**Background**

Shops that turn parts in two operations often stand two CNC lathes side by side and pay someone to carry parts between them. They need a gantry loader that feeds both lathes, turns the part end for end between the operations, and runs from one stock of blanks. We expect to sell 60 a year at a middle price.

**Goals**

- Strokes: 4,100 mm along the lathes, 200 mm front to back, 1,200 mm vertical; 2 m/s along and vertically.
- Handle round work 55 mm across, up to 70 mm long, and two pieces of up to 2 kg at once.
- Swap a finished part for a blank within 10 s of the hatch opening, chuck time included.
- Repeat to 0.1 mm at the chuck.
- Hold at least 60 blanks, refilled by an operator from the front.

**Constraints**

- The lathes stand 1.2 m apart. Their roof hatches are 1.4 m above the floor. Both spindles lie along the loader's length, 950 mm up, with the chucks facing right.
- The lathes' front doors and the floor beyond their outer ends stay free.
- Moving parts included, the loader stays within 5.3 m length, 1.7 m depth and 4 m height. Mass is at most 700 kg. It may be anchored to the concrete floor.
- Supply is 380 V three-phase with neutral, and air at 6 bar.
- Coolant mist and chips, two shifts a day.
- Emergency stop to ISO 13850. If power or air fails, neither the vertical axis nor the work may fall.
- The maker has machining, sheet-metal, welding, painting and electrical shops, with outside foundries, moulders, extruders, heat treaters and the usual suppliers of motion and pneumatic parts.

**Design reasoning**

**Standing in a 1.2 m gap**

The floor decides the layout. A robot on a floor track would block the lathes' front doors. A gantry on two end posts would be stiffer, but its posts stand on floor that must stay free. That leaves one column between the lathes, with the beam overhanging both.

I use a welded cabinet, 820 x 770, with its deck at 745. It carries two posts of 70 x 100 x 5 tube, 750 apart. Head plates and 8 mm gussets spread the support out to 1,040 each side of the middle. The beam is a 150 x 100 x 6 steel tube, 4,500 long, with its top at 1,960. At the right end about 80 kg stands 1.2 m beyond the support, so the beam sags 785 N x 1200³ / (3 x 210,000 x 4.66 million) = 0.5 mm, plus what the head plates give. This sag is the same at every visit, so it is taught out.

The vertical arm hangs up to 440 in front of the beam's middle. About 45 kg there twists it with 195 N m. A closed tube turns only about 0.3 mrad over that overhang; an open section would turn many times more.

Guard brackets are the lowest fixed pieces over the lathes, at 1,570. With the arm fully up, a 70 mm blank hangs down to 1,700.

**Two metres a second without a long screw**

A ball screw fails on X. With a 22 mm root and 4.4 m between bearings it whirls at roughly 170 rpm, and 2 m/s at a 20 mm lead needs 6,000. A fixed helical rack has no such limit. A module 2 pinion with 30 teeth moves 200 mm a turn. Behind a 5:1 reducer, a 3,000 rpm servo then gives exactly 2 m/s. The 750 W motor gives 2.4 x 5 / 0.0318 = 377 N, and I count on 350 after losses. Peak force is 1,050 N, which accelerates 83 kg, rotor included, at 12.7 m/s².

Z uses the same drive. A telescopic arm would save height at the price of a second guide and drive stage. With 4 m of headroom a rigid arm fits: its top reaches 3,535. The arm is a 60 mm aluminium extrusion. With rail, rack, wrist and 4 kg of work, about 25 kg hangs on the pinion, or 250 N. That takes most of the 350 N rating just to stand still, so motor heating needs a test. The brake holds 3.2 x 5 / 0.0318 = 503 N, twice the weight.

Y moves only 200 mm. It has a 400 W servo, a 10:1 reducer and a smaller rack on an extruded cross beam of 90 x 120.

If X runs past its end at full speed with the drive still pushing, it brings ½ x 83 x 2² + 1,050 x 0.025 = 192 J. Each end of X and Z therefore has a 210 J hydraulic absorber. Urethane buffers end the slow Y and tray axes; their energy rating is still to be checked, as the Y drive's 2,000 N peak alone adds 2 J per millimetre.

**Swapping at the chuck**

With one gripper, the lathe would wait while the arm carries the part away and fetches a blank: nearly 5 s more. I put two grippers at a right angle on an air swivel inclined at 45°. Half a turn exchanges them. Down, draw, turn, insert and up take about 3.6 s, which leaves over 6 s for the chuck.

Each jaw presses with 285 N. In 90° vees the four faces together carry 806 N, which holds 120 N at a friction of 0.15. A 2 kg piece pulls 39 N in a working lift. The fingers are C45 steel with grooved vees. A spring pusher between them seats the blank against the chuck; its 30 N brings the pull on the grip to 69 N, or 106 N at the drive's peak.

For turning the part over, a third gripper swings on a station at the right post. Pointing up it takes the part from the wrist; hanging down it sets it on a seat, where the wrist takes it back.

**Blanks that come to the arm**

Sixty blanks spread over a fixed table would need a much longer Y stroke. Instead an aluminium tray with 6 x 11 nests slides out to the operator and back between the posts. Eleven rows need more stops than a cylinder has, so a 200 W servo turns a 16 x 10 ball screw. The tray's 650 mm and Y's 200 mm together reach every row. The nests are blind, so coolant stays in the tray, which lifts off two pins.

**Sixty a year**

Nothing here repays a mould or a casting pattern. Frames are sawn S235 tube and laser-cut plate, welded. Guards and boxes are folded DC01 sheet. The 50 mm windows in guard and fence would admit an arm, so clear polycarbonate, 2 thick, is glued over them from outside, where a push presses it on. Carriage, saddle and wrist pieces are milled 6061. Only cross beam and arm get their own section, because an extrusion die is cheap and puts screw bosses where I need them.

A welded beam isn't straight enough for rails. Pads are welded on, the beam is stress relieved, and then seats and shoulders are milled in line. Each rail is a long and a short length, with the two joints staggered. Rails, racks, reducers, servos, swivels and grippers are bought.

**Lines, stops and faults**

Three energy chains follow the axes. Drives sit in a gasketed box behind the posts, and supply cables rise inside a post. Each drive runs on 220 V between phase and neutral. A stop button makes the two-channel relay dump the air and order the drives to brake; after 0.5 s it cuts torque and the brake's supply. Double-solenoid valves keep their position without power, and check valves, backed by a spring, are to keep the grip without air. Each swivel has a double pilot-operated check valve, which shuts in the air on both sides and is vented by hand before service.

**Putting it together**

The cabinet is levelled and anchored, then column and beam are bolted on. Rails go against their shoulders, and the carriage is lowered onto its blocks. Saddle and arm follow. Each rack drive is built on the bench and slides in along the rack's teeth; a jack screw sets the mesh. Tray slide, wrist, turnover, electrics and guards come last. To change the Z drive, the arm is first run down onto its absorber.

**Check against the brief**

- Strokes and speed: met, 4,100 x 200 x 1,200 at 2 m/s.
- Work and payload: met. A 70 mm blank passes 27 under the tray's fence.
- Swap: to be tested with the lathe's chuck; the motion takes 3.6 s by calculation.
- Repeatability: to be tested. Gear play and the slender arm decide it; fully down, 10 N sideways moves the bare profile's end about 0.16 mm. The teeth are drawn with 0.2 mm of play, twice the limit; the jacks must close it, and the reducers' play has to be specified.
- Blanks: met for the stock, 66; not yet met for refilling. With the tray fully out, 7 x 6 = 42 nests lie clear before the fence, and the eighth row reaches 3 mm under it. The three rear rows still lie behind it and are filled through its opening, which isn't safe yet.
- Gap: met, 1,018 wide at its widest below the hatches, and at most 540 from the middle.
- Hatch and spindle: met. Over the lathes no fixed piece hangs lower than 1,570, and the gripper's axis reaches from 687 to 1,887.
- Free doors and floor: met; the only footing is in the gap.
- Envelope, overruns included: met, 4.79 m long, under 1.55 m deep, 3.57 m high.
- Mass: met, 518 kg estimated.
- Supply: met for 220 V and 6 bar. The current isn't shown: 2,400 W takes 11 A of the breaker's 16 before the drives' power factor, still to be worked out. Mist and two shifts: to be tested; motors are IP65, and the racks of X and Z are oiled automatically. Guide and rack life has yet to be calculated.
- Power or air failure: met for the arm at rest, which its brake holds; not shown for one lowering at 2 m/s, where the brake alone takes ½ x 33 x 2² / (503 - 250) = 0.26 m and must be rated for such stops; not yet met for the work. The spring alone holds 33 N: enough for a weight of 20 N, but not with the pusher's 30 N added, nor for the 39 N of a working lift; there the check valves must hold, which is to be tested. So is a turnover that loses its air in mid-swing: without the check valves on its swivel it would drop to its stop with the work in its gripper, and so would the wrist when only one gripper is loaded. Trapped air leaks away in time, so the grippers need weaker pushers and a stronger spring, which alone holds the work safely against them and still lets the air open the jaws. A trial at the chuck must show how weak a pusher still seats the blank, and the spring has to be settled with the gripper's maker.
- Emergency stop: to be tested, once its performance level has been worked out.
- Price: not costed; the bought parts must be quoted first.

Weak spots remain. An absorber crash puts about 9 kN on the beam (192 J over 25 mm at 85% efficiency), nearly 2 m up, or some 11 kN on each lifting floor stud before the weight helps; the site's anchors must suit. Open fingers pass neighbouring blanks by 2.5 mm, and the wrist passes the fence's lip by 8. The reach distance at the tray needs a risk assessment. Whoever fills the rear rows reaches through the fence's opening to where the arm comes down: a safety scanner in front must keep all axes still meanwhile, its field set by their stopping time, though the lathes may then wait. Its place, its field and its circuit beside the stop buttons' have to be worked out. The fence is also open above, for 440 up to the beam's guard, and behind: between the posts, and through a gap 188 wide before each of them, a hand reaches the tray and the arm, and the tray runs out 315 behind the cabinet. Fixed guards must close the gaps and enclose the tray's way at the rear. The model that follows has neither the scanner and these guards nor the grippers' new pushers and springs yet, and all of them hold up its release.

design.py (build123d, millimetres) builds the pieces and their assembly, and ends with product, the parts list, where each made piece names the folder of its shop programs. Its other words: bodies: what moves as one, the first standing still; joins: how the copies of a body hold; joints: a tree, each at 0 in the pose drawn; couples: gears, screws, belts and cables; cables: drawn only; order: each copy with the way it comes from, and how far; show: about six seconds of the product at work; stands: false if it is held, hung or bolted down; mounted: what a wall, door or bench holds; yearly: how many are made in a year; spec: the ratings, loads, sizes and flows of such a product; drives: what moves each axis; tools: tool points with their payload; unit: two parts of one bought reducer or screw. Part 1 of 5:

FILE: design.py
"""Gantry loader for two CNC lathes: strokes of 4100 x 200 x 1200 on a central column."""

import math
from collections import defaultdict
from functools import cache

from build123d import *


UP, DOWN = Vector(0, 0, 1), Vector(0, 0, -1)
RIGHT, LEFT = Vector(1, 0, 0), Vector(-1, 0, 0)
BACK, FRONT = Vector(0, 1, 0), Vector(0, -1, 0)
ON_BASE = (Align.CENTER, Align.CENTER, Align.MIN)


def both(size, middle=0):
    return [middle - size, middle + size]


def spaced(pitch, count, middle=0):
    return [middle + pitch * (k - (count - 1) / 2) for k in range(count)]


def grid(xs, ys, zs):
    """Every point of three lists of coordinates; a single number stands for a list of one."""
    xs, ys, zs = (v if isinstance(v, (list, tuple)) else [v] for v in (xs, ys, zs))
    return [Vector(x, y, z) for x in xs for y in ys for z in zs]


def bolt_circle(across, z=0):
    return grid(both(across / math.sqrt(8)), both(across / math.sqrt(8)), z)


def shifted(points, by):
    return [p + by for p in points]


def placed(places, points):
    """A hole pattern as it lies at each of the places."""
    return [(at * Pos(p)).position for at in places for p in points]


def frame(origin, x, z):
    return Plane(origin, x_dir=x, z_dir=z).location


# ---------------------------------------------------------------- standard sizes
PITCH = {3: 0.5, 4: 0.7, 5: 0.8, 6: 1, 8: 1.25, 10: 1.5, 12: 1.75, 20: 2.5}  # ISO 261, coarse
CLEAR = {3: 3.4, 4: 4.5, 5: 5.5, 6: 6.6, 8: 9, 10: 11}  # ISO 273, medium
COUNTERBORE = {3: 6, 4: 8, 5: 9.5, 6: 11, 8: 15}
CAP_HEAD = {3: (5.5, 2.5), 4: (7, 3), 5: (8.5, 4), 6: (10, 5), 8: (13, 6), 10: (16, 8)}  # ISO 4762: head, key
BUTTON_HEAD = {4: (7.6, 2.2, 2.5), 5: (9.5, 2.75, 3), 6: (10.5, 3.3, 4)}  # ISO 7380: head, height, key
NUT = {4: (7, 3.2), 5: (8, 4.7), 20: (30, 18)}  # ISO 4032: across flats, height
LOCK_NUT = (10, 5.2, 9, 7)  # ISO 7040, M6: across flats and height, then diameter and height of the collar
THIN_NUT = {12: (18, 6), 20: (30, 10), 22: (27, 4), 25: (30, 8)}  # ISO 4035, and the lock nuts of a panel socket and a shock absorber
WASHER = {5: (5.3, 10, 1), 6: (6.4, 12, 1.6)}  # ISO 7089
TOOTHED_WASHER = (4.3, 8, 0.5)  # DIN 6798
LUG_SEAT = TOOTHED_WASHER[2] + 1  # with an earth lug on it
SINK_M5 = 11.2  # ISO 10642
CLINCH_HOLE, CLINCH_BODY = {4: 5.4, 5: 6.4}, {4: 7.9, 5: 8.7}  # self-clinching nuts
STANDOFF_HOLE, STANDOFF_L = 4.2, 10  # self-clinching M3 standoff
RIVET_NUT_D, RIVET_NUT_L, RIVET_NUT_THREAD = 9, 14, 8  # flush blind rivet nut M6
DOWEL_L, DOWEL_HOLE = 10, 6  # ISO 2338 m6, half in each piece, in H7 holes of this depth
SHEET, THICK_SHEET, CLEAR_SHEET = 1.5, 2, 2
CORNER = 4.5  # where a flange ends before the corner of a folded tray

# ---------------------------------------------------------------- catalogue sizes of guides and drives
RAIL_PITCH = 60
GUIDE_20 = dict(width=20, rail=17.5, height=30, block=44, under=4.6, screw=5, seat=9, across=32, thread=6)  # profile rail, size 20
GUIDE_15 = dict(width=15, rail=15, height=28, block=34, under=4.3, screw=4, seat=9.7, across=26, thread=5)  # profile rail, size 15
BLOCK_20, LONG_BLOCK_20, BLOCK_15 = (77, 36), (92, 50), (61, 26)  # length, and hole spacing along the rail
BLOCK_SCREW_L = 12
DATUM_W, DATUM_H = 4, 3  # the shoulder that a rail or a rack is pushed against, milled with its seat
HELIX = 19.5283  # 19 deg 31 min 42 s: a pinion's turn is a round length
RACK_HOLE_PITCH = 125
# A drive's sizes stand along its axis, from the face that the rack lies on.
BIG = dict(  # 80 frame: X and Z
    module=2, teeth=30, rack=24, rack_hole=9, rack_screw=6, rack_seat=18,
    face=56, plate=10, window=88, screw=6, shaft=20, shaft_l=45, key=6, pilot=60, bolts=70,
    wheel=26, hub=40, hub_d=40, recess=9, washer=(28, 4), collar=28,
    size=80, reducer=92, motor_pilot=70, motor_bolts=90, motor_shaft=(19, 35), motor_flange=8,
    plate_size=(130, 90), slots=(53, 30))
SMALL = dict(  # 60 frame: Y and the tray
    module=1.5, teeth=20, rack=17, rack_hole=7, rack_screw=5, rack_seat=11,
    face=45, plate=8, window=66, screw=5, shaft=14, shaft_l=35, key=5, pilot=40, bolts=52,
    wheel=19, hub=31, hub_d=25, recess=8, washer=(20, 3), collar=20,
    size=60, reducer=74, motor_pilot=50, motor_bolts=70, motor_shaft=(14, 30), motor_flange=7,
    plate_size=(64, 96), slots=(22, 39))
CHAIN_SCREW_SEAT, BOLT_SEAT, CARRIER_SEAT = 10, 9, 8  # metal left under counterbored screws
PILOT_H, PILOT_RECESS, SHAFT_ROOM, SHOULDER, MESH_TRAVEL = 3, 3.5, 8, 4, 3
MOTOR_L = {"x": 112, "y": 105, "z": 150, "tray": 85}
RATIO = {"x": 5, "y": 10, "z": 5}
JACK = (30, 12, 10)
JACK_GAP, JACK_SCREW_L, JACK_HOLES = 7, 25, grid(both(10), 0, 0)


def pitch_radius(drive):
    return drive["module"] * drive["teeth"] / math.cos(math.radians(HELIX)) / 2


def mesh_distance(drive):
    """From the back of the rack to the pinion's axis."""
    return drive["rack"] - drive["module"] + pitch_radius(drive)


def plate_slots(drive):
    return grid(both(drive["slots"][0]), both(drive["slots"][1]), drive["face"] - drive["plate"])


def jack_place(drive):
    return Pos(0, drive["plate_size"][1] / 2 + JACK_GAP + JACK[1] / 2, drive["face"] - drive["plate"])


def rack_holes(drive, length):
    return grid(spaced(RACK_HOLE_PITCH, round(length / RACK_HOLE_PITCH + 0.1), length / 2), drive["rack_hole"], 0)


def rail_holes(length):
    return grid(spaced(RAIL_PITCH, length // RAIL_PITCH), 0, 0)


def block_holes(guide, block):
    return grid(both(block[1] / 2), both(guide["across"] / 2), guide["height"])


def block_seat(guide):
    """Metal under a block's screws, which end 1 short of the thread's end."""
    return BLOCK_SCREW_L - guide["thread"] + 1


X_RANGE, Y_RANGE, Z_RANGE, TRAY_STROKE = (-1755, 2345), (-200, 0), (-375, 825), (0, 650)
OVERRUN, ABSORBER_GAP = 10, 5  # from the end of a stroke to its buffer or its shock absorber

# Y and tray: a stop's face looks along -x, with its buffer and its limit switch before it
STOP, STOP_AXIS, STOP_SEAT = (30, 38, 27), 17, 20
STOP_HOLES = grid(STOP[0] / 2, both(11), 0)
BUFFER_D, BUFFER_L, BUFFER_STUD = 20, 15, 10
SWITCH = (27, 10, 6)  # it lies against the stop and senses at 21.5 from it, between the end of the stroke and the buffer
SWITCH_HOLE, SWITCH_LEAD, LEAD_HOLE = Vector(-11, 0, 0), Vector(-6, 15, 0), 8.5
STRIKER_T, STRIKER_GAP, STRIKER_SEAT = 20, SWITCH[2] + 1.5, 10
STRIKER_HOLES = grid(0, both(11), 0)

# X and Z end on hydraulic shock absorbers of 210 J, which stop an axis that arrives at full speed with its drive still at peak force:
# X, 83 kg with its rotor at 2 m/s, brings 166 + 26 J, or 9 kN over the stroke; Z, 33 kg, brings 66 + 33 J with its weight, or 4.7 kN.
# An absorber's tip is at x = 0 and looks along -x; its limit switch lies under the rod and senses 3 before the tip
ABSORBER_D, ABSORBER_PITCH, ABSORBER_BODY, ABSORBER_STROKE, ABSORBER_CAP, ABSORBER_AXIS = 25, 1.5, 95, 25, (17, 8), 19
ABSORBER_L = ABSORBER_BODY + ABSORBER_STROKE + ABSORBER_CAP[1]
ABSORBER_SWITCH = Pos(18.5, 0, 0)
MOUNT_X, MOUNT_H, X_STOP_W, Z_STOP_W, Z_STOP_SEAT = (80, 120), 36, 40, 58, 29  # the block that an absorber is screwed into
Z_STOP_HOLES = grid(both(11, sum(MOUNT_X) / 2), both(21), 0)
X_STRIKER, X_STRIKER_SEAT, X_STRIKER_HOLES = (24, 44), 15, grid(0, both(12), 0)

# A felt wiper through a plate oils the teeth of the rack that runs under it
WIPER_D, WIPER_L, WIPER_FELT, WIPER_GAP = 8, 30, 5, 0.2

# Energy chains: height, width, bend radius, link pitch
X_CHAIN, Y_CHAIN, Z_CHAIN = (35, 88, 60, 52), (26, 78, 55, 40), (26, 50, 55, 40)
CHAIN_END, CHAIN_CHEEK, CHAIN_SEAT = 45, 9, 21


def chain_holes(chain, run, side):
    """The four screws of an end link, on the outer face of the upper (side 1) or lower run."""
    height, width, radius, _ = chain
    return grid(both(12, CHAIN_END / 2 - run), both((width - CHAIN_CHEEK) / 2), side * (radius + height / 2))


# ---------------------------------------------------------------- cabinet
CABINET_W, CABINET_D, DECK_Z, DECK_T = 820, 770, 745, 10
DECK = Pos(0, 0, DECK_Z)
TUBE, TUBE_WALL, RAIL_WALL, TUBE_R = 70, 3, 2, 6  # walls
LEG_X, LEG_Y = (CABINET_W - TUBE) / 2, (CABINET_D - TUBE) / 2
FOOT_Z, FOOT_PLATE_T, FOOT_PAD, FOOT_STUD = 75, 20, 80, 20
LEG_Z = FOOT_Z + FOOT_PLATE_T
LEG_L = DECK_Z - DECK_T - LEG_Z
LOW_RAIL_Z, TOP_RAIL_Z = 155, DECK_Z - DECK_T - TUBE / 2
LONG_RAIL_L, SIDE_RAIL_L = CABINET_W - 2 * TUBE, CABINET_D - 2 * TUBE
OPENING_H, OPENING_Z = TOP_RAIL_Z - LOW_RAIL_Z - TUBE, (TOP_RAIL_Z + LOW_RAIL_Z) / 2
PANEL_GAP, PANEL_RECESS, PANEL_LIP = 3, 3, 15
TAB, TAB_T, TAB_HOLE = 60, 6, 22  # corner tabs behind the panels
ANCHOR_PAD, ANCHOR_Y = (25, 50, 50), 235  # on the outer face of the low side rails
ANCHOR_HOLE, ANCHOR_HOLE_D = Vector(14, 0, 0), 14  # for an M12 floor stud, with a nut above and one below
FLOOR_Z = 128  # floor sheet with the mains and air inlets
MAINS_INLET, AIR_INLET, LEADS_INLET, FLOOR_EARTH = Vector(-300, 150, 0), Vector(230, 200, 0), Vector(120, 200, 0), Vector(-220, 150, 0)
MAIN_SWITCH_AT, PANEL_EARTH = Vector(-150, 180, 0), Vector(-150, -60, 0)  # in the left panel, over 600 above the floor
AIR_UNIT_AT, DUMP_VALVE_AT = Vector(100, 80, 0), Vector(-30, 80, 0)  # outside, on the rear panel

# Power plate on the rear legs, seen from the front
POWER = frame((0, LEG_Y - TUBE / 2 - THICK_SHEET, OPENING_Z), RIGHT, FRONT)
POWER_PLATE, PLATE_LIP = (770, 440), 15
POWER_FIXING_Z = both(150)
POWER_FIXINGS = grid(both(LEG_X), POWER_FIXING_Z, 0)
POWER_RAIL, FILTER_AT, TURN_VALVES_AT = Vector(-110, 60, 0), Vector(-150, -120, 0), Vector(170, 70, 0)
EARTH_STUD = Vector(-235, -40, 0)
DIN_RAIL_L = 280
DIN_HOLES, FILTER_HOLES = grid(both(DIN_RAIL_L / 2 - 10), 0, 0), grid(both(55), 0, 0)
AIR_UNIT_HOLES, DUMP_VALVE_HOLES = grid(both(45), 30, 0), grid(both(32), 30, 0)
VALVE_HOLES = grid(both(26), 0, 0)

# ---------------------------------------------------------------- column
POST, POST_WALL, POST_R = (70, 100), 5, 8  # wall
POST_Y, POST_FOOT_T = 300, 15
POST_FOOT = (-95, 85)  # front and rear edge of the foot plate
POST_BOLTS = grid(both(17), (-75, 68), 0)
CABLE_WAY, CABLE_WAY_D = Vector(0, -18, 0), 40  # through rail, deck and foot into each post
POST_PLACES = [Pos(x, POST_Y, 0) for x in both(LEG_X)]
HEAD_Z, HEAD_T, HEAD_ENDS = 1838, 12, (245, 1040)
POST_Z = DECK_Z + POST_FOOT_T
CROSS_MEMBER_Z = (1145, 1690)
GUSSET, GUSSET_T, GUSSET_TIP, GUSSET_Y = (620, 243), 8, 10, 280
GUSSET_HOLES = ((120, -96, 100), (295, -63, 70), (475, -35, 36))  # from the post, from the head plate, diameter
HEAD_L, HEAD_X = HEAD_ENDS[1] - HEAD_ENDS[0], sum(HEAD_ENDS) / 2
HEAD_BOLTS, HEAD_DOWEL = grid((-362, -120, 120, 362), both(45), 0), Vector(0, 45, 0)
SEAT_W, SEAT_T = 124, 10  # milled pads under the beam
SEAT_SLOT = (14, 8.05)  # the two dowels set the beam square, and leave it free along its length

# ---------------------------------------------------------------- control box behind the posts
BOX_W, BOX_D, BOX_H, BOX_Z, BOX_LIP = 920, 270, 450, 1415, 22
BOX_FRONT = POST_Y + POST[1] / 2
BOX = frame((0, BOX_FRONT, BOX_Z), LEFT, BACK)  # seen from behind: x to the viewer's right, y up, z out of the box
BOX_FIXINGS, BOX_INLETS = grid(both(LEG_X), (-115, 165), 0), grid(both(LEG_X), -185, 0)
BOX_OUTLET, OUTLET_SLOT, OUTLET_PITCH = Vector(-350, BOX_H / 2, 124), (24, 124), 11  # sealed, in the roof beside the chassis
LID_EDGE, GASKET_EDGE, GASKET_T, GASKET_GAP = 13, 3, 3, 2  # the foam is squeezed by a third
LID_ROWS, LID_ENDS = grid(spaced(200, 5), both(BOX_H / 2 - LID_EDGE), 0), grid(both(BOX_W / 2 - LID_EDGE), 0, 0)  # screws
LID_SCREWS, RIM = LID_ROWS + LID_ENDS, UP * (BOX_D - SHEET)
LID_VENT, AIR_FILTER = Vector(-320, 90, 0), (128, 10)  # a filter covers it, and another the fan
END_FLANGE = 18
STOP_BUTTON_AT, FAN_AT, SOCKETS_AT = Vector(-135, 150, 0), Vector(-140, -20, 0), grid(spaced(60, 3, -140), -150, 0)  # in the left end
BOX_EARTH = Vector(-235, -105, 0)
FAN_HOLES, FAN_SLOTS = grid(both(52.5), both(52.5), 0), (60, 85, 100, 108, 108, 100, 85, 60)  # 120 fan
CHASSIS_W, CHASSIS_WEB, CHASSIS_ENDS, CHASSIS_RISE = 810, 650, (-145, 200), 22
CHASSIS = BOX * Pos(0, 0, CHASSIS_RISE)
SERVO_DRIVES_AT = dict(zip(("x", "y", "z", "tray"), grid(spaced(70, 4, -145), 95, 0)))
CONTROLLER_AT, BOX_RAIL, BOARD_AT = Vector(170, 110, 0), Vector(170, -75, 0), Vector(-90, -80, 0)
RESISTORS_AT = dict(zip("xz", grid((-300, 25), 100, 0)))
SERVO_DRIVE_HOLES, CONTROLLER_HOLES, RESISTOR_HOLES = grid(0, both(87), 0), grid(both(87), 0, 0), grid(0, both(77), 0)
BOARD, BOARD_T = (120, 80), 1.6
BOARD_HOLES = grid(spaced(BOARD[0] / 2 - 5, 3), both(BOARD[1] / 2 - 5), 0)
BOARD_TERMINALS = dict(zip(("supply", "inputs", "brake", "left lathe", "right lathe"), grid((-38, 25), -25, BOARD_T) + grid(spaced(32, 3), 24, BOARD_T)))

# ---------------------------------------------------------------- beam; its origin is the middle of its top face
BEAM_L, BEAM_W, BEAM_H, BEAM_WALL, BEAM_R = 4500, 150, 100, 6, 9  # wall
BEAM_AT = Vector(185, POST_Y, HEAD_Z + HEAD_T + SEAT_T + BEAM_H)
BEAM = Pos(BEAM_AT)
HEAD_PLACES = [Pos(x, POST_Y, HEAD_Z) for x in both(HEAD_X)]
PAD_H, RACK_PAD_W = 8, 18
RAIL_PAD_L, RACK_PAD_L = 1500, 2125  # welded end to end: the longest table takes 2440 at a time
X_RAIL_L, X_RAIL_Y = 2460, 63
X_SHORT_RAIL_L = BEAM_L - X_RAIL_L  # each rail is a long and a short length, so that the two joints are staggered
RAIL_LINES = [Rot(0, 0, turn) * Pos(0, X_RAIL_Y, 0) for turn in (180, 0)]
RAIL_PADS = [at * Pos(x, 0, 0) for at in RAIL_LINES for x in spaced(RAIL_PAD_L, 3)]
X_RAILS, X_SHORT_RAILS = ([at * Pos(x, 0, PAD_H) for at in RAIL_LINES] for x in (-X_SHORT_RAIL_L / 2, X_RAIL_L / 2))
RACK_L, X_END_RACK_L, X_RACK_START, X_RACK_Y = 1000, 250, -2140, -36
X_RACKS = [Pos(X_RACK_START + k * RACK_L, X_RACK_Y, PAD_H) for k in range(5)]
X_RACK_HOLES = placed(X_RACKS[:4], rack_holes(BIG, RACK_L)) + placed(X_RACKS[4:], rack_holes(BIG, X_END_RACK_L))
RACK_PADS = [Pos(x, X_RACK_Y + RACK_PAD_W / 2, 0) * Rot(0, 0, 180) for x in spaced(RACK_PAD_L, 2, X_RACK_START + RACK_PAD_L)]
X_LANE = 15  # stops and strikers run between rack and rear rail
X_STOP_X = BEAM_L / 2 - 2 - ABSORBER_L
X_STOPS = [Pos(-X_STOP_X, X_LANE, 0) * Rot(0, 0, 180), Pos(X_STOP_X, X_LANE, 0)]
BEAM_CAP, CAP_T, CAP_RISE = (156, 120), 8, 8
PLUG_T, PLUG_HOLES = 10, grid(both(52), both(28), 0)  # welded into each end
BEAM_ENDS = [frame((-BEAM_L / 2, 0, -BEAM_H / 2), FRONT, LEFT), frame((BEAM_L / 2, 0, -BEAM_H / 2), BACK, RIGHT)]
BEAM_LEADS, BEAM_LEADS_D = Vector(65, BEAM_W / 2, -70), 12

CHAIN_RISER = 20  # between the chain and the carriage
X_CHAIN_AT = Vector(965, 178, PAD_H + GUIDE_20["height"] - CHAIN_RISER - X_CHAIN[2] - X_CHAIN[0] / 2)  # the middle of its bend
X_RUNS = (955, 1235)  # fixed and moving run
X_TROUGH, X_TROUGH_X = (1110, 100, 45), 1115  # behind the beam, in two like lengths that meet on the middle arm
X_TROUGH_Z = X_CHAIN_AT.Z - X_CHAIN[2] - X_CHAIN[0] / 2 - THICK_SHEET
TROUGH_ARM_X, TROUGH_ARM_W, TROUGH_ARM_T, TROUGH_ARM_TOP = (125, X_TROUGH_X, 1950), 50, 6, -25
TROUGH_ARM_HOLES = grid(both(13), BEAM_W / 2, -45)

# ---------------------------------------------------------------- guard along the beam
GUARD_L, GUARD_D, GUARD_H, END_LIP, GUARD_RETURN = 4660, 645, 290, 50, 200
GUARD_LIP = 28  # it stays clear of the wrist when the saddle overruns into its front buffer
MID_GUARD_L = 1250
GUARD_T, GUARD_CORNER = THICK_SHEET, 3 * THICK_SHEET
SIDE_GUARD_L = (GUARD_L - MID_GUARD_L) / 2 - GUARD_T
WINDOW, WINDOW_R, WINDOW_PITCH, PANE_EDGE = 50, 6, 59, 10
SIDE_GROUP_PITCH, MID_GROUP_PITCH = 415, 391
HANGER, HANGER_X, HANGER_SLOT, HANGER_SLOT_Z = (105, 250, 10), 2185, (50, 14), 55
GUARD_Y = BEAM_W / 2 + HANGER[2] + GUARD_T - GUARD_D
GUARD_BOLTS = grid(0, 13, spaced(80, 4))  # through the end flanges
HANGER_HOLES = grid(both(35), 0, both(100))
BRACKET_X, BRACKET_TUBE, BRACKET_WALL, BRACKET_R, BRACKET_Z = (-1295, 955), 40, 2, 4, -390
BRACKET_PLATE, BRACKET_PLATE_Z = (110, 80, 10), -52
BRACKET_HOLES = grid(both(40), BEAM_W / 2, both(22, BRACKET_PLATE_Z))
BRACKET_CAP, BRACKET_CAP_HOLES = (100, 40, 5), grid(both(37), 0, 0)
BRACKET_ARM_L = BEAM_W / 2 + BRACKET_PLATE[2] - GUARD_Y - BRACKET_TUBE
BRACKET_POST_L, BRACKET_DROP_L = -GUARD_H - BRACKET_CAP[2] - BRACKET_Z, -BRACKET_Z - 20
BRACKET_WEB, BRACKET_WEB_T, BRACKET_WEB_HOLE = (100, 52), 5, (24, 19, 20)
SIDE_GUARD_X = both((MID_GUARD_L + SIDE_GUARD_L) / 2)

# ---------------------------------------------------------------- fence round the tray; heights from the deck
FENCE_H, FENCE_Y, FENCE_LIP = 485, -200, 30
FENCE_FRONT_LIP = 20  # the wrist passes it on its way down to the front row of nests
FENCE_OPENING, FENCE_OPENING_R = (670, 265), 45
FENCE_ROWS = (357, 416)
FENCE_D = POST_Y - POST[1] / 2 - FENCE_Y - GUARD_T
FENCE_LEG, FENCE_BAND_Z, FENCE_CHAMFER, FENCE_LOW_ROWS = 260, 237, 45, spaced(WINDOW_PITCH, 4, 158)
FENCE_INSET = 17
FENCE_BOLT_Z, FENCE_POST_Z, FENCE_FOOT_Y = (40, 180, 310), (275, 445), (45, 215)
FENCE_SCREW_X = CABINET_W / 2 - FENCE_INSET
FENCE_BUTTON, FENCE_LEAD_X = Vector(0, 75, 302), -368  # a stop button in the left fence, beside the tray's opening, and its lead's way into the post

# ---------------------------------------------------------------- tray slide; heights from the deck
SLIDE_TUBE, SLIDE_X, SLIDE_ENDS, SLIDE_R = (30, 50), 165, (-750, 400), 5
RISER, RISER_T, RISER_Y = 65, 6, (-312, 80)
SLIDE_PAD_H = 5  # milled pads under the rails
SLIDE_W, SLIDE_Z = 2 * SLIDE_X + SLIDE_TUBE[0], RISER + SLIDE_TUBE[1] + SLIDE_PAD_H
RISER_BOLTS = grid(both(115), 40, 0)
TRAY_RAIL_L = 1140
TRAY_RAILS = [frame((x, sum(SLIDE_ENDS) / 2, SLIDE_Z), BACK, UP) for x in both(SLIDE_X)]
TRAY_BLOCKS = [frame((x, y, SLIDE_Z), BACK, UP) for x in both(SLIDE_X) for y in (-705, -305)]
CARRIER_Z, CARRIER_T, CARRIER_W, CARRIER_ENDS = SLIDE_Z + GUIDE_15["height"], 15, 380, (-745, 30)
CARRIER_WINDOWS, CARRIER_WINDOW_W = ((-675, -540), (-435, -215), (-180, -65)), 260
TRAY, TRAY_Y = (450, 850, 15), -375
BLANK_D, BLANK_L = 55, 70  # the work that nests and fingers are cut for; at this greatest length it passes 27 under the fence
NEST_D, NEST_DEPTH, NEST_CHAMFER = BLANK_D + 1, 10, 1
NEST_SUMP_D, NEST_SUMP = 44, 2  # coolant and chips stay in the tray, which is lifted off and tipped
NEST_PITCH, NEST_COUNT = 75, (6, 11)
TRAY_PINS, PIN_D = grid(0, both(4.5 * NEST_PITCH, TRAY_Y), 0), 10  # between the nests
TRAY_PIN_H, TRAY_PIN_NOSE, TRAY_PIN_PLAY, TRAY_SLOT_L = 7, 4, 0.2, 14  # short tapered pins; the rear one stands in a slot
TRAY_PIN_STUD, TRAY_PIN_KEY = (6, 12), 3
# Ball screw 16 x 10 and its bearings
BRIDGE_T, BRIDGE_W, FRONT_BRIDGE, REAR_BRIDGE = 10, 340, (-590, -470), (165, 305)
SCREW_Z, SCREW_D, SCREW_LEAD, SCREW_ENDS = RISER + 32, 16, 10, (-550, 215)
END_BEARING_HOLES, MOTOR_MOUNT_HOLES = grid(both(23), SCREW_ENDS[0] - 10, RISER), grid(both(38), (230, 285), RISER)
END_BEARING, END_BEARING_H = (60, 20), 25  # BF12: width, length and centre height
PACKER_T = SCREW_Z - RISER - END_BEARING_H
NUT_Y, NUT_BRACKET, NUT_BODY, NUT_BOLTS = -510, (56, 40, 72), 28, 38  # ball nut to DIN 69051
NUT_BRACKET_HOLES = grid(both(18), both(11, NUT_Y + NUT_BRACKET[1] / 2), CARRIER_Z)
TRAY_STRIKER_AT, TRAY_STRIKER_SEAT = Vector(90, -480, CARRIER_Z), 50
STOP_REACH = STRIKER_T / 2 + OVERRUN + BUFFER_L
TRAY_STOPS = [frame((TRAY_STRIKER_AT.X, TRAY_STRIKER_AT.Y + end + way.Y * STOP_REACH, RISER), way, UP) for end, way in zip(TRAY_STROKE, (FRONT, BACK))]
DECK_LEADS, DECK_LEADS_D = Vector(100, 265, 0), 32  # a sealed entry for the tray's four cables
DECK_WAYS = [(Vector(-5, 3, 0), 7), (Vector(5, 3, 0), 6), (Vector(-3, -8, 0), 3), (Vector(3, -8, 0), 3)]

# ---------------------------------------------------------------- carriage; its origin is under the cross beam, over the beam
PLATE_T = 16
CARRIAGE_AT = Vector(35, POST_Y, BEAM_AT.Z + PAD_H + GUIDE_20["height"] + PLATE_T)
CARRIAGE = Pos(CARRIAGE_AT)
RAIL_BASE = -PLATE_T - GUIDE_20["height"]
CARRIAGE_X, CARRIAGE_Y, CARRIAGE_WAIST = (-290, 113), (-90, 298), (-222, 95)
CARRIAGE_RELIEF, CARRIAGE_RELIEF_X = 10, (-98, -66)  # in the front edge: room for the saddle while it presses its rear buffer in
X_BLOCKS = [Pos(x, y, RAIL_BASE) for x in (-251, -24) for y in both(X_RAIL_Y)]
X_DRIVE = Pos(-150, X_RACK_Y + mesh_distance(BIG), RAIL_BASE)
X_WINDOW = ((-37, 44), both(37), 20)  # about the pinion, which slides in along its helix
X_STRIKER_REACH = X_STOP_X - ABSORBER_GAP - X_STRIKER[0] / 2
X_STRIKERS = [frame((BEAM_AT.X - CARRIAGE_AT.X + side * X_STRIKER_REACH - end, X_LANE, -PLATE_T), RIGHT, DOWN) for side, end in zip((-1, 1), X_RANGE)]
X_CHAIN_ON_CARRIAGE = Pos(X_CHAIN_AT + BEAM_AT - CARRIAGE_AT)
CARRIAGE_SLOT, CARRIAGE_SLOT_X = (40, 76), -160
PUMP_AT, CARRIAGE_HUB_AT = Vector(55, 255, 0), Vector(-10, 102, 0)
PUMP_HOLES, HUB_HOLES = grid(both(42), 0, 0), grid(both(52), 0, 0)
X_WIPER = Pos(-65, X_RACK_Y + BIG["rack"] - BIG["module"], RAIL_BASE + BIG["rack"] + WIPER_GAP)
HOOD_X, HOOD_FRONT, HOOD_H, HOOD_SKIRT = (-220, CARRIAGE_X[1] + CLEAR_SHEET), -38, 221, 15
HOOD_SIDE_SCREWS, HOOD_REAR_SCREWS = grid(CARRIAGE_X[1], (20, 270), -PLATE_T / 2), grid((-170, 80), CARRIAGE_Y[1], -PLATE_T / 2)
HOOD_NOTCH, HOOD_NOTCH_H = both(46, X_CHAIN_AT.Y), 32  # for the cables

CROSS_W, CROSS_H, CROSS_ENDS, CROSS_WALL, CROSS_SIDE, CROSS_BOSS, CROSS_EDGE = 90, 120, (-558, 72), 6, 9, 16, 3  # walls and bosses
CROSS_BOLTS, CROSS_DOWELS, CROSS_ACCESS = grid(both(20), both(X_RAIL_Y), 0), grid(0, both(32), 0), 14
NOSE_CAP, NOSE_CAP_R = (96, 128), 14
NOSE_HOLES = grid(both((CROSS_W - CROSS_BOSS) / 2), both((CROSS_H - CROSS_BOSS) / 2), 0)
NOSE = frame((0, CROSS_ENDS[0], CROSS_H / 2), RIGHT, FRONT)
Y_RAIL_L, Y_RAIL_Z = 480, both(38, CROSS_H / 2)  # on the left face
Y_RAILS = [frame((-CROSS_W / 2, CROSS_ENDS[0] + 2 + Y_RAIL_L / 2, z), BACK, LEFT) for z in Y_RAIL_Z]
CROSS_DATUM = (7, Y_RAIL_Z[0] - GUIDE_15["width"] / 2)  # the lower rail rests on this rib
Y_RACK_L, Y_RACK_X, Y_RACK_REAR = 340, -44, -212
Y_RACK = frame((Y_RACK_X, Y_RACK_REAR, CROSS_H), FRONT, UP)
Y_STRIKER_Y = -200
Y_STOPS = [frame((-CROSS_W / 2, Y_STRIKER_Y + end + way.Y * STOP_REACH, CROSS_H / 2), way, LEFT) for end, way in zip(Y_RANGE, (FRONT, BACK))]
Y_TROUGH_W, Y_TROUGH_H, Y_TROUGH_ENDS, Y_TROUGH_X, Y_TROUGH_Z = 90, 30, (-660, 92), 163, 4
Y_ARM_Y, Y_ARM_W, Y_ARM_H, Y_ARM_TIP = (-420, -135), 70, 56, 220
Y_ARM_HOLES = grid(CROSS_W / 2, both(20), 43)
Y_CHAIN_AT = frame((Y_TROUGH_X, -395, Y_TROUGH_Z + THICK_SHEET + Y_CHAIN[2] + Y_CHAIN[0] / 2), FRONT, UP)
Y_RUNS = (480, 165)

# ---------------------------------------------------------------- saddle; its origin is on its right face, beside the arm's axis
SADDLE_AT = Vector(CARRIAGE_AT.X - CROSS_W / 2 - GUIDE_15["height"], 60, CARRIAGE_AT.Z)
SADDLE = Pos(SADDLE_AT)
ON_SADDLE = Pos(CARRIAGE_AT - SADDLE_AT)  # carries a place on the carriage over to the saddle
COVER_FRONT, COVER_TOP = -55, 371
SADDLE_Y, SADDLE_Z, SADDLE_NOSE = (COVER_FRONT + SHEET, 138), (-19, COVER_TOP - CLEAR_SHEET), (-106, CROSS_H)
Y_BLOCKS = [frame((GUIDE_15["height"], y, z), BACK, LEFT) for y in (-74, 104) for z in Y_RAIL_Z]
Y_STRIKER = frame((0, Y_STRIKER_Y + CARRIAGE_AT.Y - SADDLE_AT.Y, CROSS_H / 2), BACK, RIGHT)
Y_DRIVE = frame((Y_RACK_X + CARRIAGE_AT.X - SADDLE_AT.X + mesh_distance(SMALL), -15, CROSS_H), FRONT, UP)
SHELF_T, SHELF_L, SHELF_Y = 15, 282, (COVER_FRONT + CLEAR_SHEET, 50)
SHELF_Z = CROSS_H + SMALL["face"] - SMALL["plate"] - SHELF_T
SHELF_BOLTS = grid(0, (-44, -15, 35), SHELF_Z + SHELF_T / 2)
VALVES_AT, SADDLE_HUB_AT = Vector(165, 26, SHELF_Z + SHELF_T), Vector(74, 36, SHELF_Z + SHELF_T)
ARM_W, ARM_L, ARM_WALL, ARM_SEAT_WALL, ARM_BOSS, ARM_EDGE = 60, 1560, 3, 8, 15, 2  # walls and bosses
Z_RAIL_Y, Z_RACK_Y, Z_RACK_L = -12, 12, 1500
ARM_DATUM = (Z_RAIL_Y + GUIDE_20["width"] / 2, Z_RACK_Y)  # rail and rack lie against the two flanks of this rib
Z_BASE = -PLATE_T - GUIDE_20["height"]
Z_BLOCKS = [frame((Z_BASE, Z_RAIL_Y, z), UP, RIGHT) for z in (40, 240)]
Z_BLOCK_PINS = placed(Z_BLOCKS, grid(both(34), (GUIDE_20["block"] + PIN_D) / 2, GUIDE_20["height"]))  # the blocks' datum edge
Z_WIPER = frame((Z_BASE + BIG["rack"] + WIPER_GAP, Z_RACK_Y + BIG["rack"] - BIG["module"], 355), DOWN, RIGHT)
Z_DRIVE = frame((Z_BASE, Z_RACK_Y + mesh_distance(BIG), 276), DOWN, RIGHT)
ARM_X = Z_BASE - ARM_W / 2
# Plate behind the arm for its two stops
HOLDER_Y, HOLDER_T, HOLDER_TIP, HOLDER_H, HOLDER_Z = 68, 15, -130, 292, 150
HOLDER_NOTCH = (-50, 215)  # round the pinion
HOLDER_BOLTS, HOLDER_CHAIN_HOLES = grid(-PLATE_T, HOLDER_Y + HOLDER_T / 2, spaced(45, 5, 110)), grid(-118, HOLDER_Y + HOLDER_T, both(15, HOLDER_Z))
Z_STOPS = [frame((ARM_X, HOLDER_Y, HOLDER_Z - way.Z * (ABSORBER_L + 1)), way, FRONT) for way in (DOWN, UP)]
TUBE_WAY, TUBE_WAY_D = Vector(0, 96, 185), 22
Z_CHAIN_AT = frame((ARM_X - ARM_W / 2 - Z_CHAIN[2] - Z_CHAIN[0] / 2, 0, 481), UP, RIGHT)
Z_RUNS = (348, 485)  # the outer run goes on down to its anchor in the cover: the bend rolls 188 down it as the arm sinks
Z_ANCHOR_T, Z_ANCHOR_H, Z_ANCHOR_ROOT, Z_ANCHOR_TIP = 3, 60, -105, -32
Z_ANCHOR_X = ARM_X - ARM_W / 2 - 2 * Z_CHAIN[2] - Z_CHAIN[0]
ARM_COVER_X, ARM_COVER_REAR, ARM_COVER_LIP = -276, 110, 28
ARM_COVER_LOW = SADDLE_Z[0]  # the wrist stays under it to the end of the shock absorber's stroke
ARM_COVER_FRONT_SCREWS, ARM_COVER_REAR_SCREWS = grid(-PLATE_T / 2, SADDLE_Y[0], (185, 345)), grid(-PLATE_T, 127, (-5, 135, 350))
MOTOR_COVER_X = 301
MOTOR_COVER_TOP_SCREWS, MOTOR_COVER_REAR_SCREWS = grid(-PLATE_T / 2, (-20, 100), SADDLE_Z[1]), grid(-PLATE_T / 2, SADDLE_Y[1], (170, 320))
MOTOR_COVER_FRONT_SCREWS = grid((135, 250), SHELF_Y[0], SHELF_Z + SHELF_T / 2)

# ---------------------------------------------------------------- arm; its origin is the middle of its lower end
ARM_AT = Vector(SADDLE_AT.X + ARM_X, SADDLE_AT.Y, 1150)
ARM = Pos(ARM_AT)
ON_ARM = Pos(SADDLE_AT - ARM_AT)
Z_RAIL, Z_RACK = frame((ARM_W / 2, Z_RAIL_Y, ARM_L / 2), UP, RIGHT), frame((ARM_W / 2, Z_RACK_Y, ARM_L), DOWN, RIGHT)
ARM_SCREW = 22
ARM_END_HOLES, ARM_PINS = grid(both(ARM_SCREW), both(ARM_SCREW), 0), grid((ARM_W - ARM_SEAT_WALL) / 2, both(11), 0)
LUG, Z_LUG_SEAT, LUG_HOLES = (36, 58), 11, grid(both(10), both(ARM_SCREW), 0)
LUG_REACH = ABSORBER_L + 1 + ABSORBER_GAP + LUG[0] / 2
Z_LUGS = [frame((0, ARM_W / 2, SADDLE_AT.Z - ARM_AT.Z + HOLDER_Z + side * LUG_REACH - end), UP, BACK) for side, end in zip((1, -1), Z_RANGE)]
ARM_SLOT, ARM_SLOT_Z = (30, 44), 825  # the tubes enter the arm here

# ---------------------------------------------------------------- wrist and grippers
WRIST_AT, WRIST_TILT, ADAPTER_T, ADAPTER_WEB, ADAPTER_FACE = Vector(20, 0, -41), 45, 10, 30, (80, 20)
ADAPTER_ROOT = 8.5
ADAPTER_WAYS, ADAPTER_WAY_D = grid(both(6), both(21), 0), 10
# The wrist swings 0.06 kg m2 in 1 s and arrives with 1.2 J; the turnover swings 0.05 kg m2 in 1 s, lifts 3.4 N m and arrives with 1 J.
SWIVEL = dict(body=(80, 140, 46), height=58, table=56, screw=6, length=45, seat=34, holes=grid(both(32), both(8), 0), pin=5)
SWIVEL_PINS, SPIGOT, TABLE_HOLES, TABLE_PIN = grid(both(20), 0, 0), (16, 3), grid(0, both(15), 0), grid(15, 0, 0)
PIN_SLOT = 1  # of two holes that slip over dowels, the second is a slot this much longer than wide
WRIST = Pos(WRIST_AT) * Rot(0, WRIST_TILT - 180, 0)
HEAD_CENTRE, HEAD_REACH, HEAD_FACE, HEAD_W, HEAD_SEAT = 8, 30, (-20, 24), 64, 22
GRIPPER_FACES = [Rot(0, 0, turn) * Pos(0, 0, HEAD_CENTRE) * Rot(0, WRIST_TILT, 0) * Pos(0, 0, HEAD_REACH) for turn in (180, 0)]
GRIPPER, GRIPPER_BASE, GRIPPER_SEAT = (42, 96, 67), 44, 41  # the base holds the piston and its closing spring
GRIPPER_HOLES, GRIPPER_PINS = [Vector(15.5, 25, 0), Vector(-15.5, -25, 0)], grid(0, both(25), 0)
JAW_ENDS, JAW_TOP, JAW_STROKE, JAW_HOLES, JAW_PINS = (14, 48), GRIPPER[2] + 2, 8, grid(0, (18.5, 26), 0), grid(0, (33, 44), 0)
# The fingers take 50.5 to 61 across. 2 x 285 N in their vees press with 806 N, which holds 120 N at a friction of 0.15 on the grooved faces;
# 2 kg pull 39 N in a working lift and 76 N at the drive's peak. Without air, the spring alone holds 33 N.
FINGER_W, FINGER_FOOT, FINGER_H, FINGER_ENDS, FINGER_APEX, FINGER_VEE, FINGER_ROOT = 46, 8, 36, (14, 50), 43.5, 90, 10
FINGER_SHOULDER, FINGER_BACK, FINGER_GROOVE, FINGER_GROOVES = 30, 16, (1, 0.6), spaced(3, 5, 27)
FINGER_BLADE = 45  # the blade's back is set in from the foot's, so that the open fingers go down between the blanks of a full tray
PUSHER_THREAD, PUSHER_BARREL, PUSHER_STEM, PUSHER_PAD, PUSHER_Z, PUSHER_STROKE = (8, 10), (10, 12), 5, (44, 3), 20, 5

# ---------------------------------------------------------------- turnover station on the right post
# A swivel swings an upright gripper over the top. Pointing up, it takes a part from the wrist; hanging down, it sets it end for end on the seat.
TURN_PLATE_X, TURN_PLATE_H, TURN_PLATE_T = (-110, 42), 210, 15
TURN = frame((LEG_X, POST_Y - POST[1] / 2 - TURN_PLATE_T, 1445), RIGHT, FRONT)
TURN_BOLTS, TURN_WAYS, TURN_WAY_D = grid(both(18), both(92), 0), grid(0, both(22), 0), 22
TURN_NECK, TURN_RISE = (56, 30), 78  # the neck's section, and its top over the swivel's axis
TURN_ARM_AT = TURN.position + Vector(0, -SWIVEL["height"] - TURN_NECK[1] / 2, TURN_RISE)
TURN_ARM_T, TURN_ARM_HEAD, TURN_THROW = 12, (48, HEAD_W), Vector(100, -107, 0)  # the gripper hangs within the Y stroke
TURN_ARM_BOLTS, TURN_ARM_PINS = grid(both(19), 0, 0), grid(both(7), 0, 0)
LEDGE = Pos(TURN.position + DOWN * TURN_PLATE_H / 2)
LEDGE_OUTLINE = ((-110, TURN_PLATE_T), (-110, -20), (-62, -20), (52, -225), (165, -225), (165, TURN_PLATE_T))
LEDGE_T, LEDGE_SCREWS = 10, grid((-90, -35, 32), TURN_PLATE_T / 2, 0)
PART_SEAT, PART_SEAT_DEPTH, PART_SEAT_SCREWS, PART_SEAT_GRIP = (76, 76, 25), 3, [Vector(-28, -28, 0), Vector(28, 28, 0)], 12
PART_SEAT_AT = Vector(TURN_THROW.X, TURN_ARM_AT.Y + TURN_THROW.Y - TURN.position.Y, 0)
PART_SENSOR, PART_SENSOR_HOLES, PART_SENSOR_LENS = (36, 22, 42), grid(both(24), 0, 0), (12, 34)  # it looks over the seat's rim
PART_SENSOR_AT = Vector(TURN_THROW.X, -72, 0)
LEDGE_LEAD, POST_LEAD = PART_SENSOR_AT + BACK * 30, Vector(15, TURN_PLATE_T, -30)  # its lead runs under the shelf into the post


# ================================================================ features
def holes(points, way, d, depth):
    """Plain holes that start at the points and run along way."""
    with Locations(*[Plane(p, z_dir=way).location for p in points]):
        Cylinder(d / 2, depth, align=ON_BASE, mode=Mode.SUBTRACT)


def blind_taps(points, way, thread, depth):
    holes(points, way, thread, depth)
    holes(points, way, round(thread - PITCH[thread], 1), depth + 2 * PITCH[thread])


def counterbores(points, way, thread, seat, depth):
    """Clearance holes from the clamped face along way, opened for a cap screw's head beyond the seat."""
    holes(points, way, CLEAR[thread], depth)
    holes(shifted(points, way * seat), way, COUNTERBORE[thread], depth - seat)


def block(xs, ys, zs, mode=Mode.ADD):
    with Locations((sum(xs) / 2, sum(ys) / 2, sum(zs) / 2)):
        Box(abs(xs[1] - xs[0]), abs(ys[1] - ys[0]), abs(zs[1] - zs[0]), mode=mode)


def rounds(points, way, d, length):
    with Locations(*[Plane(p, z_dir=way).location for p in points]):
        Cylinder(d / 2, length, align=ON_BASE)


def outline(plane, corners, radius=0):
    with BuildSketch(plane) as shape:
        Polygon(*(corners if sum(a[0] * b[1] - a[1] * b[0] for a, b in zip(corners, [*corners[1:], corners[0]])) > 0 else corners[::-1]), align=None)
        if radius:
            fillet(shape.vertices(), radius)
    return shape.sketch


def rectangle(plane, us, vs, radius=0):
    return outline(plane, [(us[0], vs[0]), (us[1], vs[0]), (us[1], vs[1]), (us[0], vs[1])], radius)


def tube_section(plane, width, height, wall, radius):
    with BuildSketch(plane) as section:
        RectangleRounded(width, height, radius)
        RectangleRounded(width - 2 * wall, height - 2 * wall, radius - wall, mode=Mode.SUBTRACT)
    return section.sketch


def windows(plane, us, vs):
    with BuildSketch(plane) as openings:
        with Locations(*grid(us, vs, 0)):
            RectangleRounded(WINDOW, WINDOW, WINDOW_R)
    return openings.sketch


def slots(plane, points, length, width, angle=0):
    with BuildSketch(plane) as openings:
        with Locations(*[(p.X, p.Y) for p in points]):
            SlotOverall(length, width, rotation=angle)
    return openings.sketch


def flange(start, end, inward, up, height, t=SHEET, wider=0):
    """Folds a flange up from a sheet, inner radius t, with a relief at each end. start and end lie on the outer corner of the fold; the sheet runs from there along inward."""
    start, end, outer = Vector(start), Vector(end), 2 * t
    along, length = inward.cross(up), (end - start).length
    plane = Plane(start if (end - start).dot(along) > 0 else end, x_dir=inward, z_dir=along)
    extrude(rectangle(plane.offset(-2 * outer), (0, outer), (0, t)), length + 4 * outer, dir=along, mode=Mode.SUBTRACT)
    for relief in (-2 * outer, length):
        extrude(rectangle(plane.offset(relief), (0, outer + t / 2), (0, t)), 2 * outer, dir=along, mode=Mode.SUBTRACT)
    with BuildSketch(plane) as fold:
        with Locations((outer, outer)):
            Circle(outer)
            Circle(t, mode=Mode.SUBTRACT)
        Rectangle(outer, outer, align=Align.MIN, mode=Mode.INTERSECT)
        with Locations((0, outer)):
            Rectangle(t, height - outer, align=Align.MIN)
    extrude(fold.sketch, length, dir=along)
    if wider:
        extrude(rectangle(plane.offset(-wider), (0, t), (outer + t, height)), length + 2 * wider, dir=along)


def switch_holes(places, wall):
    """Where limit switches are screwed on, and their leads go in."""
    way = placed(places[:1], [DOWN])[0] - places[0].position
    holes(placed(places, [SWITCH_HOLE]), way, 3, wall)
    holes(placed(places, [SWITCH_LEAD]), way, LEAD_HOLE, wall)


def stop_holes(places, wall, screws=STOP_HOLES, switch=Location()):
    """Where stops are screwed on, with their limit switches."""
    holes(placed(places, screws), placed(places[:1], [DOWN])[0] - places[0].position, 6, wall)
    switch_holes([at * switch for at in places], wall)


def pin_seats(points, way, d, depth=DOWEL_HOLE):
    """A round hole for the first of two dowels, and for the second a slot along their line."""
    first, second = points
    holes([first], way, d, depth)
    extrude(slots(Plane(second, x_dir=second - first, z_dir=way), [Vector()], d + PIN_SLOT, d), depth, mode=Mode.SUBTRACT)


def fan_slots(at, t):
    with BuildSketch() as openings:
        for y, length in zip(spaced(12, len(FAN_SLOTS), at.Y), FAN_SLOTS):
            with Locations((at.X, y)):
                SlotOverall(length, 7)
    extrude(openings.sketch, t, mode=Mode.SUBTRACT)


def drive_holes(place, drive, thickness, window=None):
    """The window for a pinion, round unless its sides are given, and the threads for its drive plate and jack."""
    way, seat = placed([place], [DOWN])[0] - place.position, place * Pos(0, 0, drive["face"] - drive["plate"])
    if window:
        extrude(rectangle(Plane(seat), *window), -thickness, mode=Mode.SUBTRACT)
    else:
        holes([seat.position], way, drive["window"], thickness)
    holes(placed([place], plate_slots(drive)), way, drive["screw"], thickness)
    holes(placed([place * jack_place(drive)], JACK_HOLES), way, 4, thickness)


# ================================================================ cabinet
@cache
def make_front_leg():
    with BuildPart() as leg:
        extrude(tube_section(Plane.XY, TUBE, TUBE, TUBE_WALL, TUBE_R), LEG_L)
    return leg.part


@cache
def make_rear_leg():
    with BuildPart() as leg:
        add(make_front_leg())
        holes(grid(0, -TUBE / 2, [OPENING_Z - LEG_Z + z for z in POWER_FIXING_Z]), BACK, RIVET_NUT_D, TUBE_WALL)
    return leg.part

@cache
def make_foot_plate():
    with BuildPart() as plate:
        with BuildSketch():
            RectangleRounded(TUBE, TUBE, TUBE_R)
            Circle(FOOT_STUD / 2, mode=Mode.SUBTRACT)
        extrude(amount=FOOT_PLATE_T)
    return plate.part


@cache
def make_long_rail():
    with BuildPart() as rail:
        extrude(tube_section(Plane.YZ, TUBE, TUBE, RAIL_WALL, TUBE_R), LONG_RAIL_L / 2, both=True)
    return rail.part


@cache
def make_low_side_rail():
    with BuildPart() as rail:
        extrude(tube_section(Plane.XZ, TUBE, TUBE, RAIL_WALL, TUBE_R), SIDE_RAIL_L / 2, both=True)
    return rail.part


@cache
def make_top_side_rail():
    with BuildPart() as rail:
        extrude(tube_section(Plane.XZ, TUBE, TUBE, RAIL_WALL, TUBE_R), SIDE_RAIL_L / 2, both=True)
        under_post = Vector(0, POST_Y, TUBE / 2)
        holes([under_post + CABLE_WAY], DOWN, CABLE_WAY_D, TUBE)
        holes([under_post + p for p in POST_BOLTS if p.Y < 0], DOWN, CLEAR[10], RAIL_WALL)
    return rail.part


def make_deck():
    with BuildPart() as deck:
        with BuildSketch():
            RectangleRounded(CABINET_W, CABINET_D, TUBE_R)
        extrude(amount=-DECK_T)
        holes(placed(POST_PLACES, POST_BOLTS), DOWN, 10, DECK_T)
        holes(placed(POST_PLACES, [CABLE_WAY]), DOWN, CABLE_WAY_D, DECK_T)
        holes(placed([Pos(0, y) for y in RISER_Y], RISER_BOLTS), DOWN, 8, DECK_T)
        holes(grid(both(FENCE_SCREW_X), [FENCE_Y + GUARD_T + y for y in FENCE_FOOT_Y], 0), DOWN, 5, DECK_T)
        holes([DECK_LEADS], DOWN, DECK_LEADS_D, DECK_T)
    return deck.part


def make_floor():
    with BuildPart() as floor:
        with BuildSketch():
            RectangleRounded(LONG_RAIL_L, SIDE_RAIL_L, TUBE_R)
        extrude(amount=THICK_SHEET)
        holes([MAINS_INLET, LEADS_INLET, AIR_INLET], UP, 20.5, THICK_SHEET)  # M20 glands and bulkhead fitting
        holes([FLOOR_EARTH], UP, CLEAR[4], THICK_SHEET)
    return floor.part


@cache
def make_anchor_pad():
    out, length, height = ANCHOR_PAD
    with BuildPart() as pad:
        extrude(rectangle(Plane.XY, (0, out), both(length / 2)), height / 2, both=True)
        holes([ANCHOR_HOLE + UP * height / 2], DOWN, ANCHOR_HOLE_D, height)
    return pad.part


@cache
def make_panel_tab():
    with BuildPart() as tab:
        extrude(outline(Plane.XY, [(0, 0), (TAB, 0), (TAB, 10), (10, TAB), (0, TAB)]), -TAB_T)
        holes([Vector(TAB_HOLE, TAB_HOLE)], DOWN, 5, TAB_T)
    return tab.part


def panel_screws(opening):
    return grid(both(opening / 2 - TAB_HOLE), both(OPENING_H / 2 - TAB_HOLE), 0)


def panel(opening):
    """A cabinet panel, its face on z = 0; the lips stop short of the corner tabs."""
    x, y = opening / 2 - PANEL_GAP, OPENING_H / 2 - PANEL_GAP
    with BuildPart() as sheet:
        extrude(rectangle(Plane.XY, both(x), both(y), 3), -SHEET)
        for side in (-1, 1):
            flange((TAB - x, side * y), (x - TAB, side * y), FRONT * side, DOWN, PANEL_LIP)
            flange((side * x, TAB - y), (side * x, y - TAB), LEFT * side, DOWN, PANEL_LIP)
        holes(panel_screws(opening), DOWN, CLEAR[5], SHEET)
    return sheet.part


def make_long_panel():
    return panel(LONG_RAIL_L)


REAR_PANEL_SCREWS = shifted(AIR_UNIT_HOLES, AIR_UNIT_AT) + shifted(DUMP_VALVE_HOLES, DUMP_VALVE_AT)


def make_rear_panel():
    with BuildPart() as sheet:
        add(panel(LONG_RAIL_L))
        holes(REAR_PANEL_SCREWS, DOWN, CLINCH_HOLE[4], SHEET)
    return sheet.part


def make_side_panel():
    return panel(SIDE_RAIL_L)


def make_switch_panel():
    with BuildPart() as sheet:
        add(panel(SIDE_RAIL_L))
        holes([MAIN_SWITCH_AT], DOWN, 22.5, SHEET)  # IEC 60947 mounting hole
        holes([PANEL_EARTH], DOWN, CLEAR[4], SHEET)
    return sheet.part


POWER_SCREWS = shifted(DIN_HOLES, POWER_RAIL) + shifted(FILTER_HOLES, FILTER_AT) + shifted(VALVE_HOLES, TURN_VALVES_AT)


def make_power_plate():
    x, y = POWER_PLATE[0] / 2, POWER_PLATE[1] / 2
    with BuildPart() as plate:
        extrude(rectangle(Plane.XY, both(x), both(y)), -THICK_SHEET)
        for side in (-1, 1):
            flange((-x, side * y, -THICK_SHEET), (x, side * y, -THICK_SHEET), FRONT * side, UP, PLATE_LIP, THICK_SHEET)
        holes(POWER_FIXINGS, DOWN, CLEAR[6], THICK_SHEET)
        holes(POWER_SCREWS + [EARTH_STUD], DOWN, CLINCH_HOLE[4], THICK_SHEET)
    return plate.part


# ================================================================ column
@cache
def make_post_foot():
    with BuildPart() as foot:
        extrude(rectangle(Plane.XY, both(TUBE / 2), POST_FOOT, TUBE_R), POST_FOOT_T)
        holes(POST_BOLTS, UP, CLEAR[10], POST_FOOT_T)
        holes([CABLE_WAY], UP, CABLE_WAY_D, POST_FOOT_T)
    return foot.part


def on_post(side, points):
    """Those of the points that lie on the left (-1) or right post, from that post's foot."""
    return [p - Vector(side * LEG_X, POST_Y, POST_Z) for p in points if p.X * side > 0]


FENCE_POST_HOLES = grid(both(FENCE_SCREW_X), POST_Y - POST[1] / 2, [DECK_Z + z for z in FENCE_POST_Z])
AIR_OUTLET, AIR_OUTLET_D = Vector(LEG_X, BOX_FRONT, 1680), 12
FENCE_LEAD = Vector(FENCE_LEAD_X, POST_Y - POST[1] / 2, DECK_Z + FENCE_BUTTON.Z)


def post(side):
    with BuildPart() as tube:
        extrude(tube_section(Plane.XY, *POST, POST_WALL, POST_R), HEAD_Z - POST_Z)
        holes(on_post(side, placed([BOX], BOX_FIXINGS)), FRONT, RIVET_NUT_D, POST_WALL)
        holes(on_post(side, placed([BOX], BOX_INLETS)), FRONT, CABLE_WAY_D, POST_WALL)
        holes(on_post(side, FENCE_POST_HOLES), BACK, 5, POST_WALL)
    return tube.part


def make_left_post():
    with BuildPart() as tube:
        add(post(-1))
        holes(on_post(-1, [FENCE_LEAD]), BACK, LEAD_HOLE, POST_WALL)
    return tube.part


def make_right_post():
    behind_plate = [TURN * Pos(0, 0, -TURN_PLATE_T)]
    with BuildPart() as tube:
        add(post(1))
        holes(on_post(1, placed(behind_plate, TURN_BOLTS)), BACK, 5, POST_WALL)
        holes(on_post(1, placed(behind_plate, TURN_WAYS)), BACK, TURN_WAY_D, POST_WALL)
        holes(on_post(1, placed([LEDGE], [POST_LEAD])), BACK, LEAD_HOLE, POST_WALL)
        holes(on_post(1, [AIR_OUTLET]), FRONT, AIR_OUTLET_D, POST_WALL)
    return tube.part


@cache
def make_cross_member():
    with BuildPart() as member:
        extrude(tube_section(Plane.YZ, POST[1], POST[0], TUBE_WALL, POST_R), LEG_X - POST[0] / 2, both=True)
        holes([Vector(0, 0, -POST[0] / 2)], UP, 6.6, TUBE_WALL)  # vent
    return member.part


@cache
def make_head_plate():
    with BuildPart() as plate:
        extrude(rectangle(Plane.XY, both(HEAD_L / 2), both(BEAM_W / 2)), HEAD_T)
        holes(HEAD_BOLTS, UP, CLEAR[10], HEAD_T)
        holes([HEAD_DOWEL], UP, 8, HEAD_T)
    return plate.part


@cache
def make_gusset():
    length, height = GUSSET
    with BuildPart() as gusset:
        with BuildSketch():
            Polygon((0, 0), (0, -height), (GUSSET_TIP, -height), (length, -GUSSET_TIP), (length, 0), align=None)
            for x, y, d in GUSSET_HOLES:
                with Locations((x, y)):
                    Circle(d / 2, mode=Mode.SUBTRACT)
        extrude(amount=GUSSET_T / 2, both=True)
    return gusset.part


# ================================================================ control box
def make_box_shell():
    x, y, depth = BOX_W / 2, BOX_H / 2, BOX_D - SHEET
    with BuildPart() as shell:
        extrude(rectangle(Plane.XY, both(x), both(y)), SHEET)
        for side in (-1, 1):
            flange((-x, side * y), (x, side * y), FRONT * side, UP, depth)
            flange((-x, side * y, depth), (x, side * y, depth), DOWN, FRONT * side, BOX_LIP)
        holes(BOX_FIXINGS, UP, CLEAR[6], SHEET)
        holes(BOX_INLETS, UP, CABLE_WAY_D, SHEET)
        holes(shifted(LID_ROWS, RIM), DOWN, CLINCH_HOLE[5], SHEET)
        extrude(slots(Plane(BOX_OUTLET, x_dir=UP, z_dir=FRONT), [Vector()], *OUTLET_SLOT[::-1]), SHEET, mode=Mode.SUBTRACT)
    return shell.part


def make_box_end():
    """Spot welded into the shell; its outer face is z = 0, and x = 0 is the front of the box."""
    xs, y = (SHEET - BOX_D + SHEET + 0.5, -SHEET), BOX_H / 2 - SHEET
    with BuildPart() as end:
        extrude(rectangle(Plane.XY, xs, both(y)), -SHEET)
        flange((xs[1], CORNER - y), (xs[1], y - CORNER), LEFT, DOWN, END_FLANGE)
        for side in (-1, 1):
            flange((xs[0] + CORNER, side * y), (xs[1] - CORNER, side * y), FRONT * side, DOWN, END_FLANGE)
        flange((-RIM.Z, BOX_LIP - y), (-RIM.Z, y - BOX_LIP), RIGHT, DOWN, BOX_LIP)  # flush with the shell's lips, for the gasket
        holes([Vector(-RIM.Z, 0, -LID_EDGE)], RIGHT, CLINCH_HOLE[5], SHEET)
    return end.part


def make_switch_end():
    with BuildPart() as end:
        add(make_box_end())
        holes([STOP_BUTTON_AT, *SOCKETS_AT], DOWN, 22.5, SHEET)  # IEC 60947 mounting holes
        holes([*shifted(FAN_HOLES, FAN_AT), BOX_EARTH], DOWN, CLEAR[4], SHEET)
        fan_slots(FAN_AT, -SHEET)
    return end.part
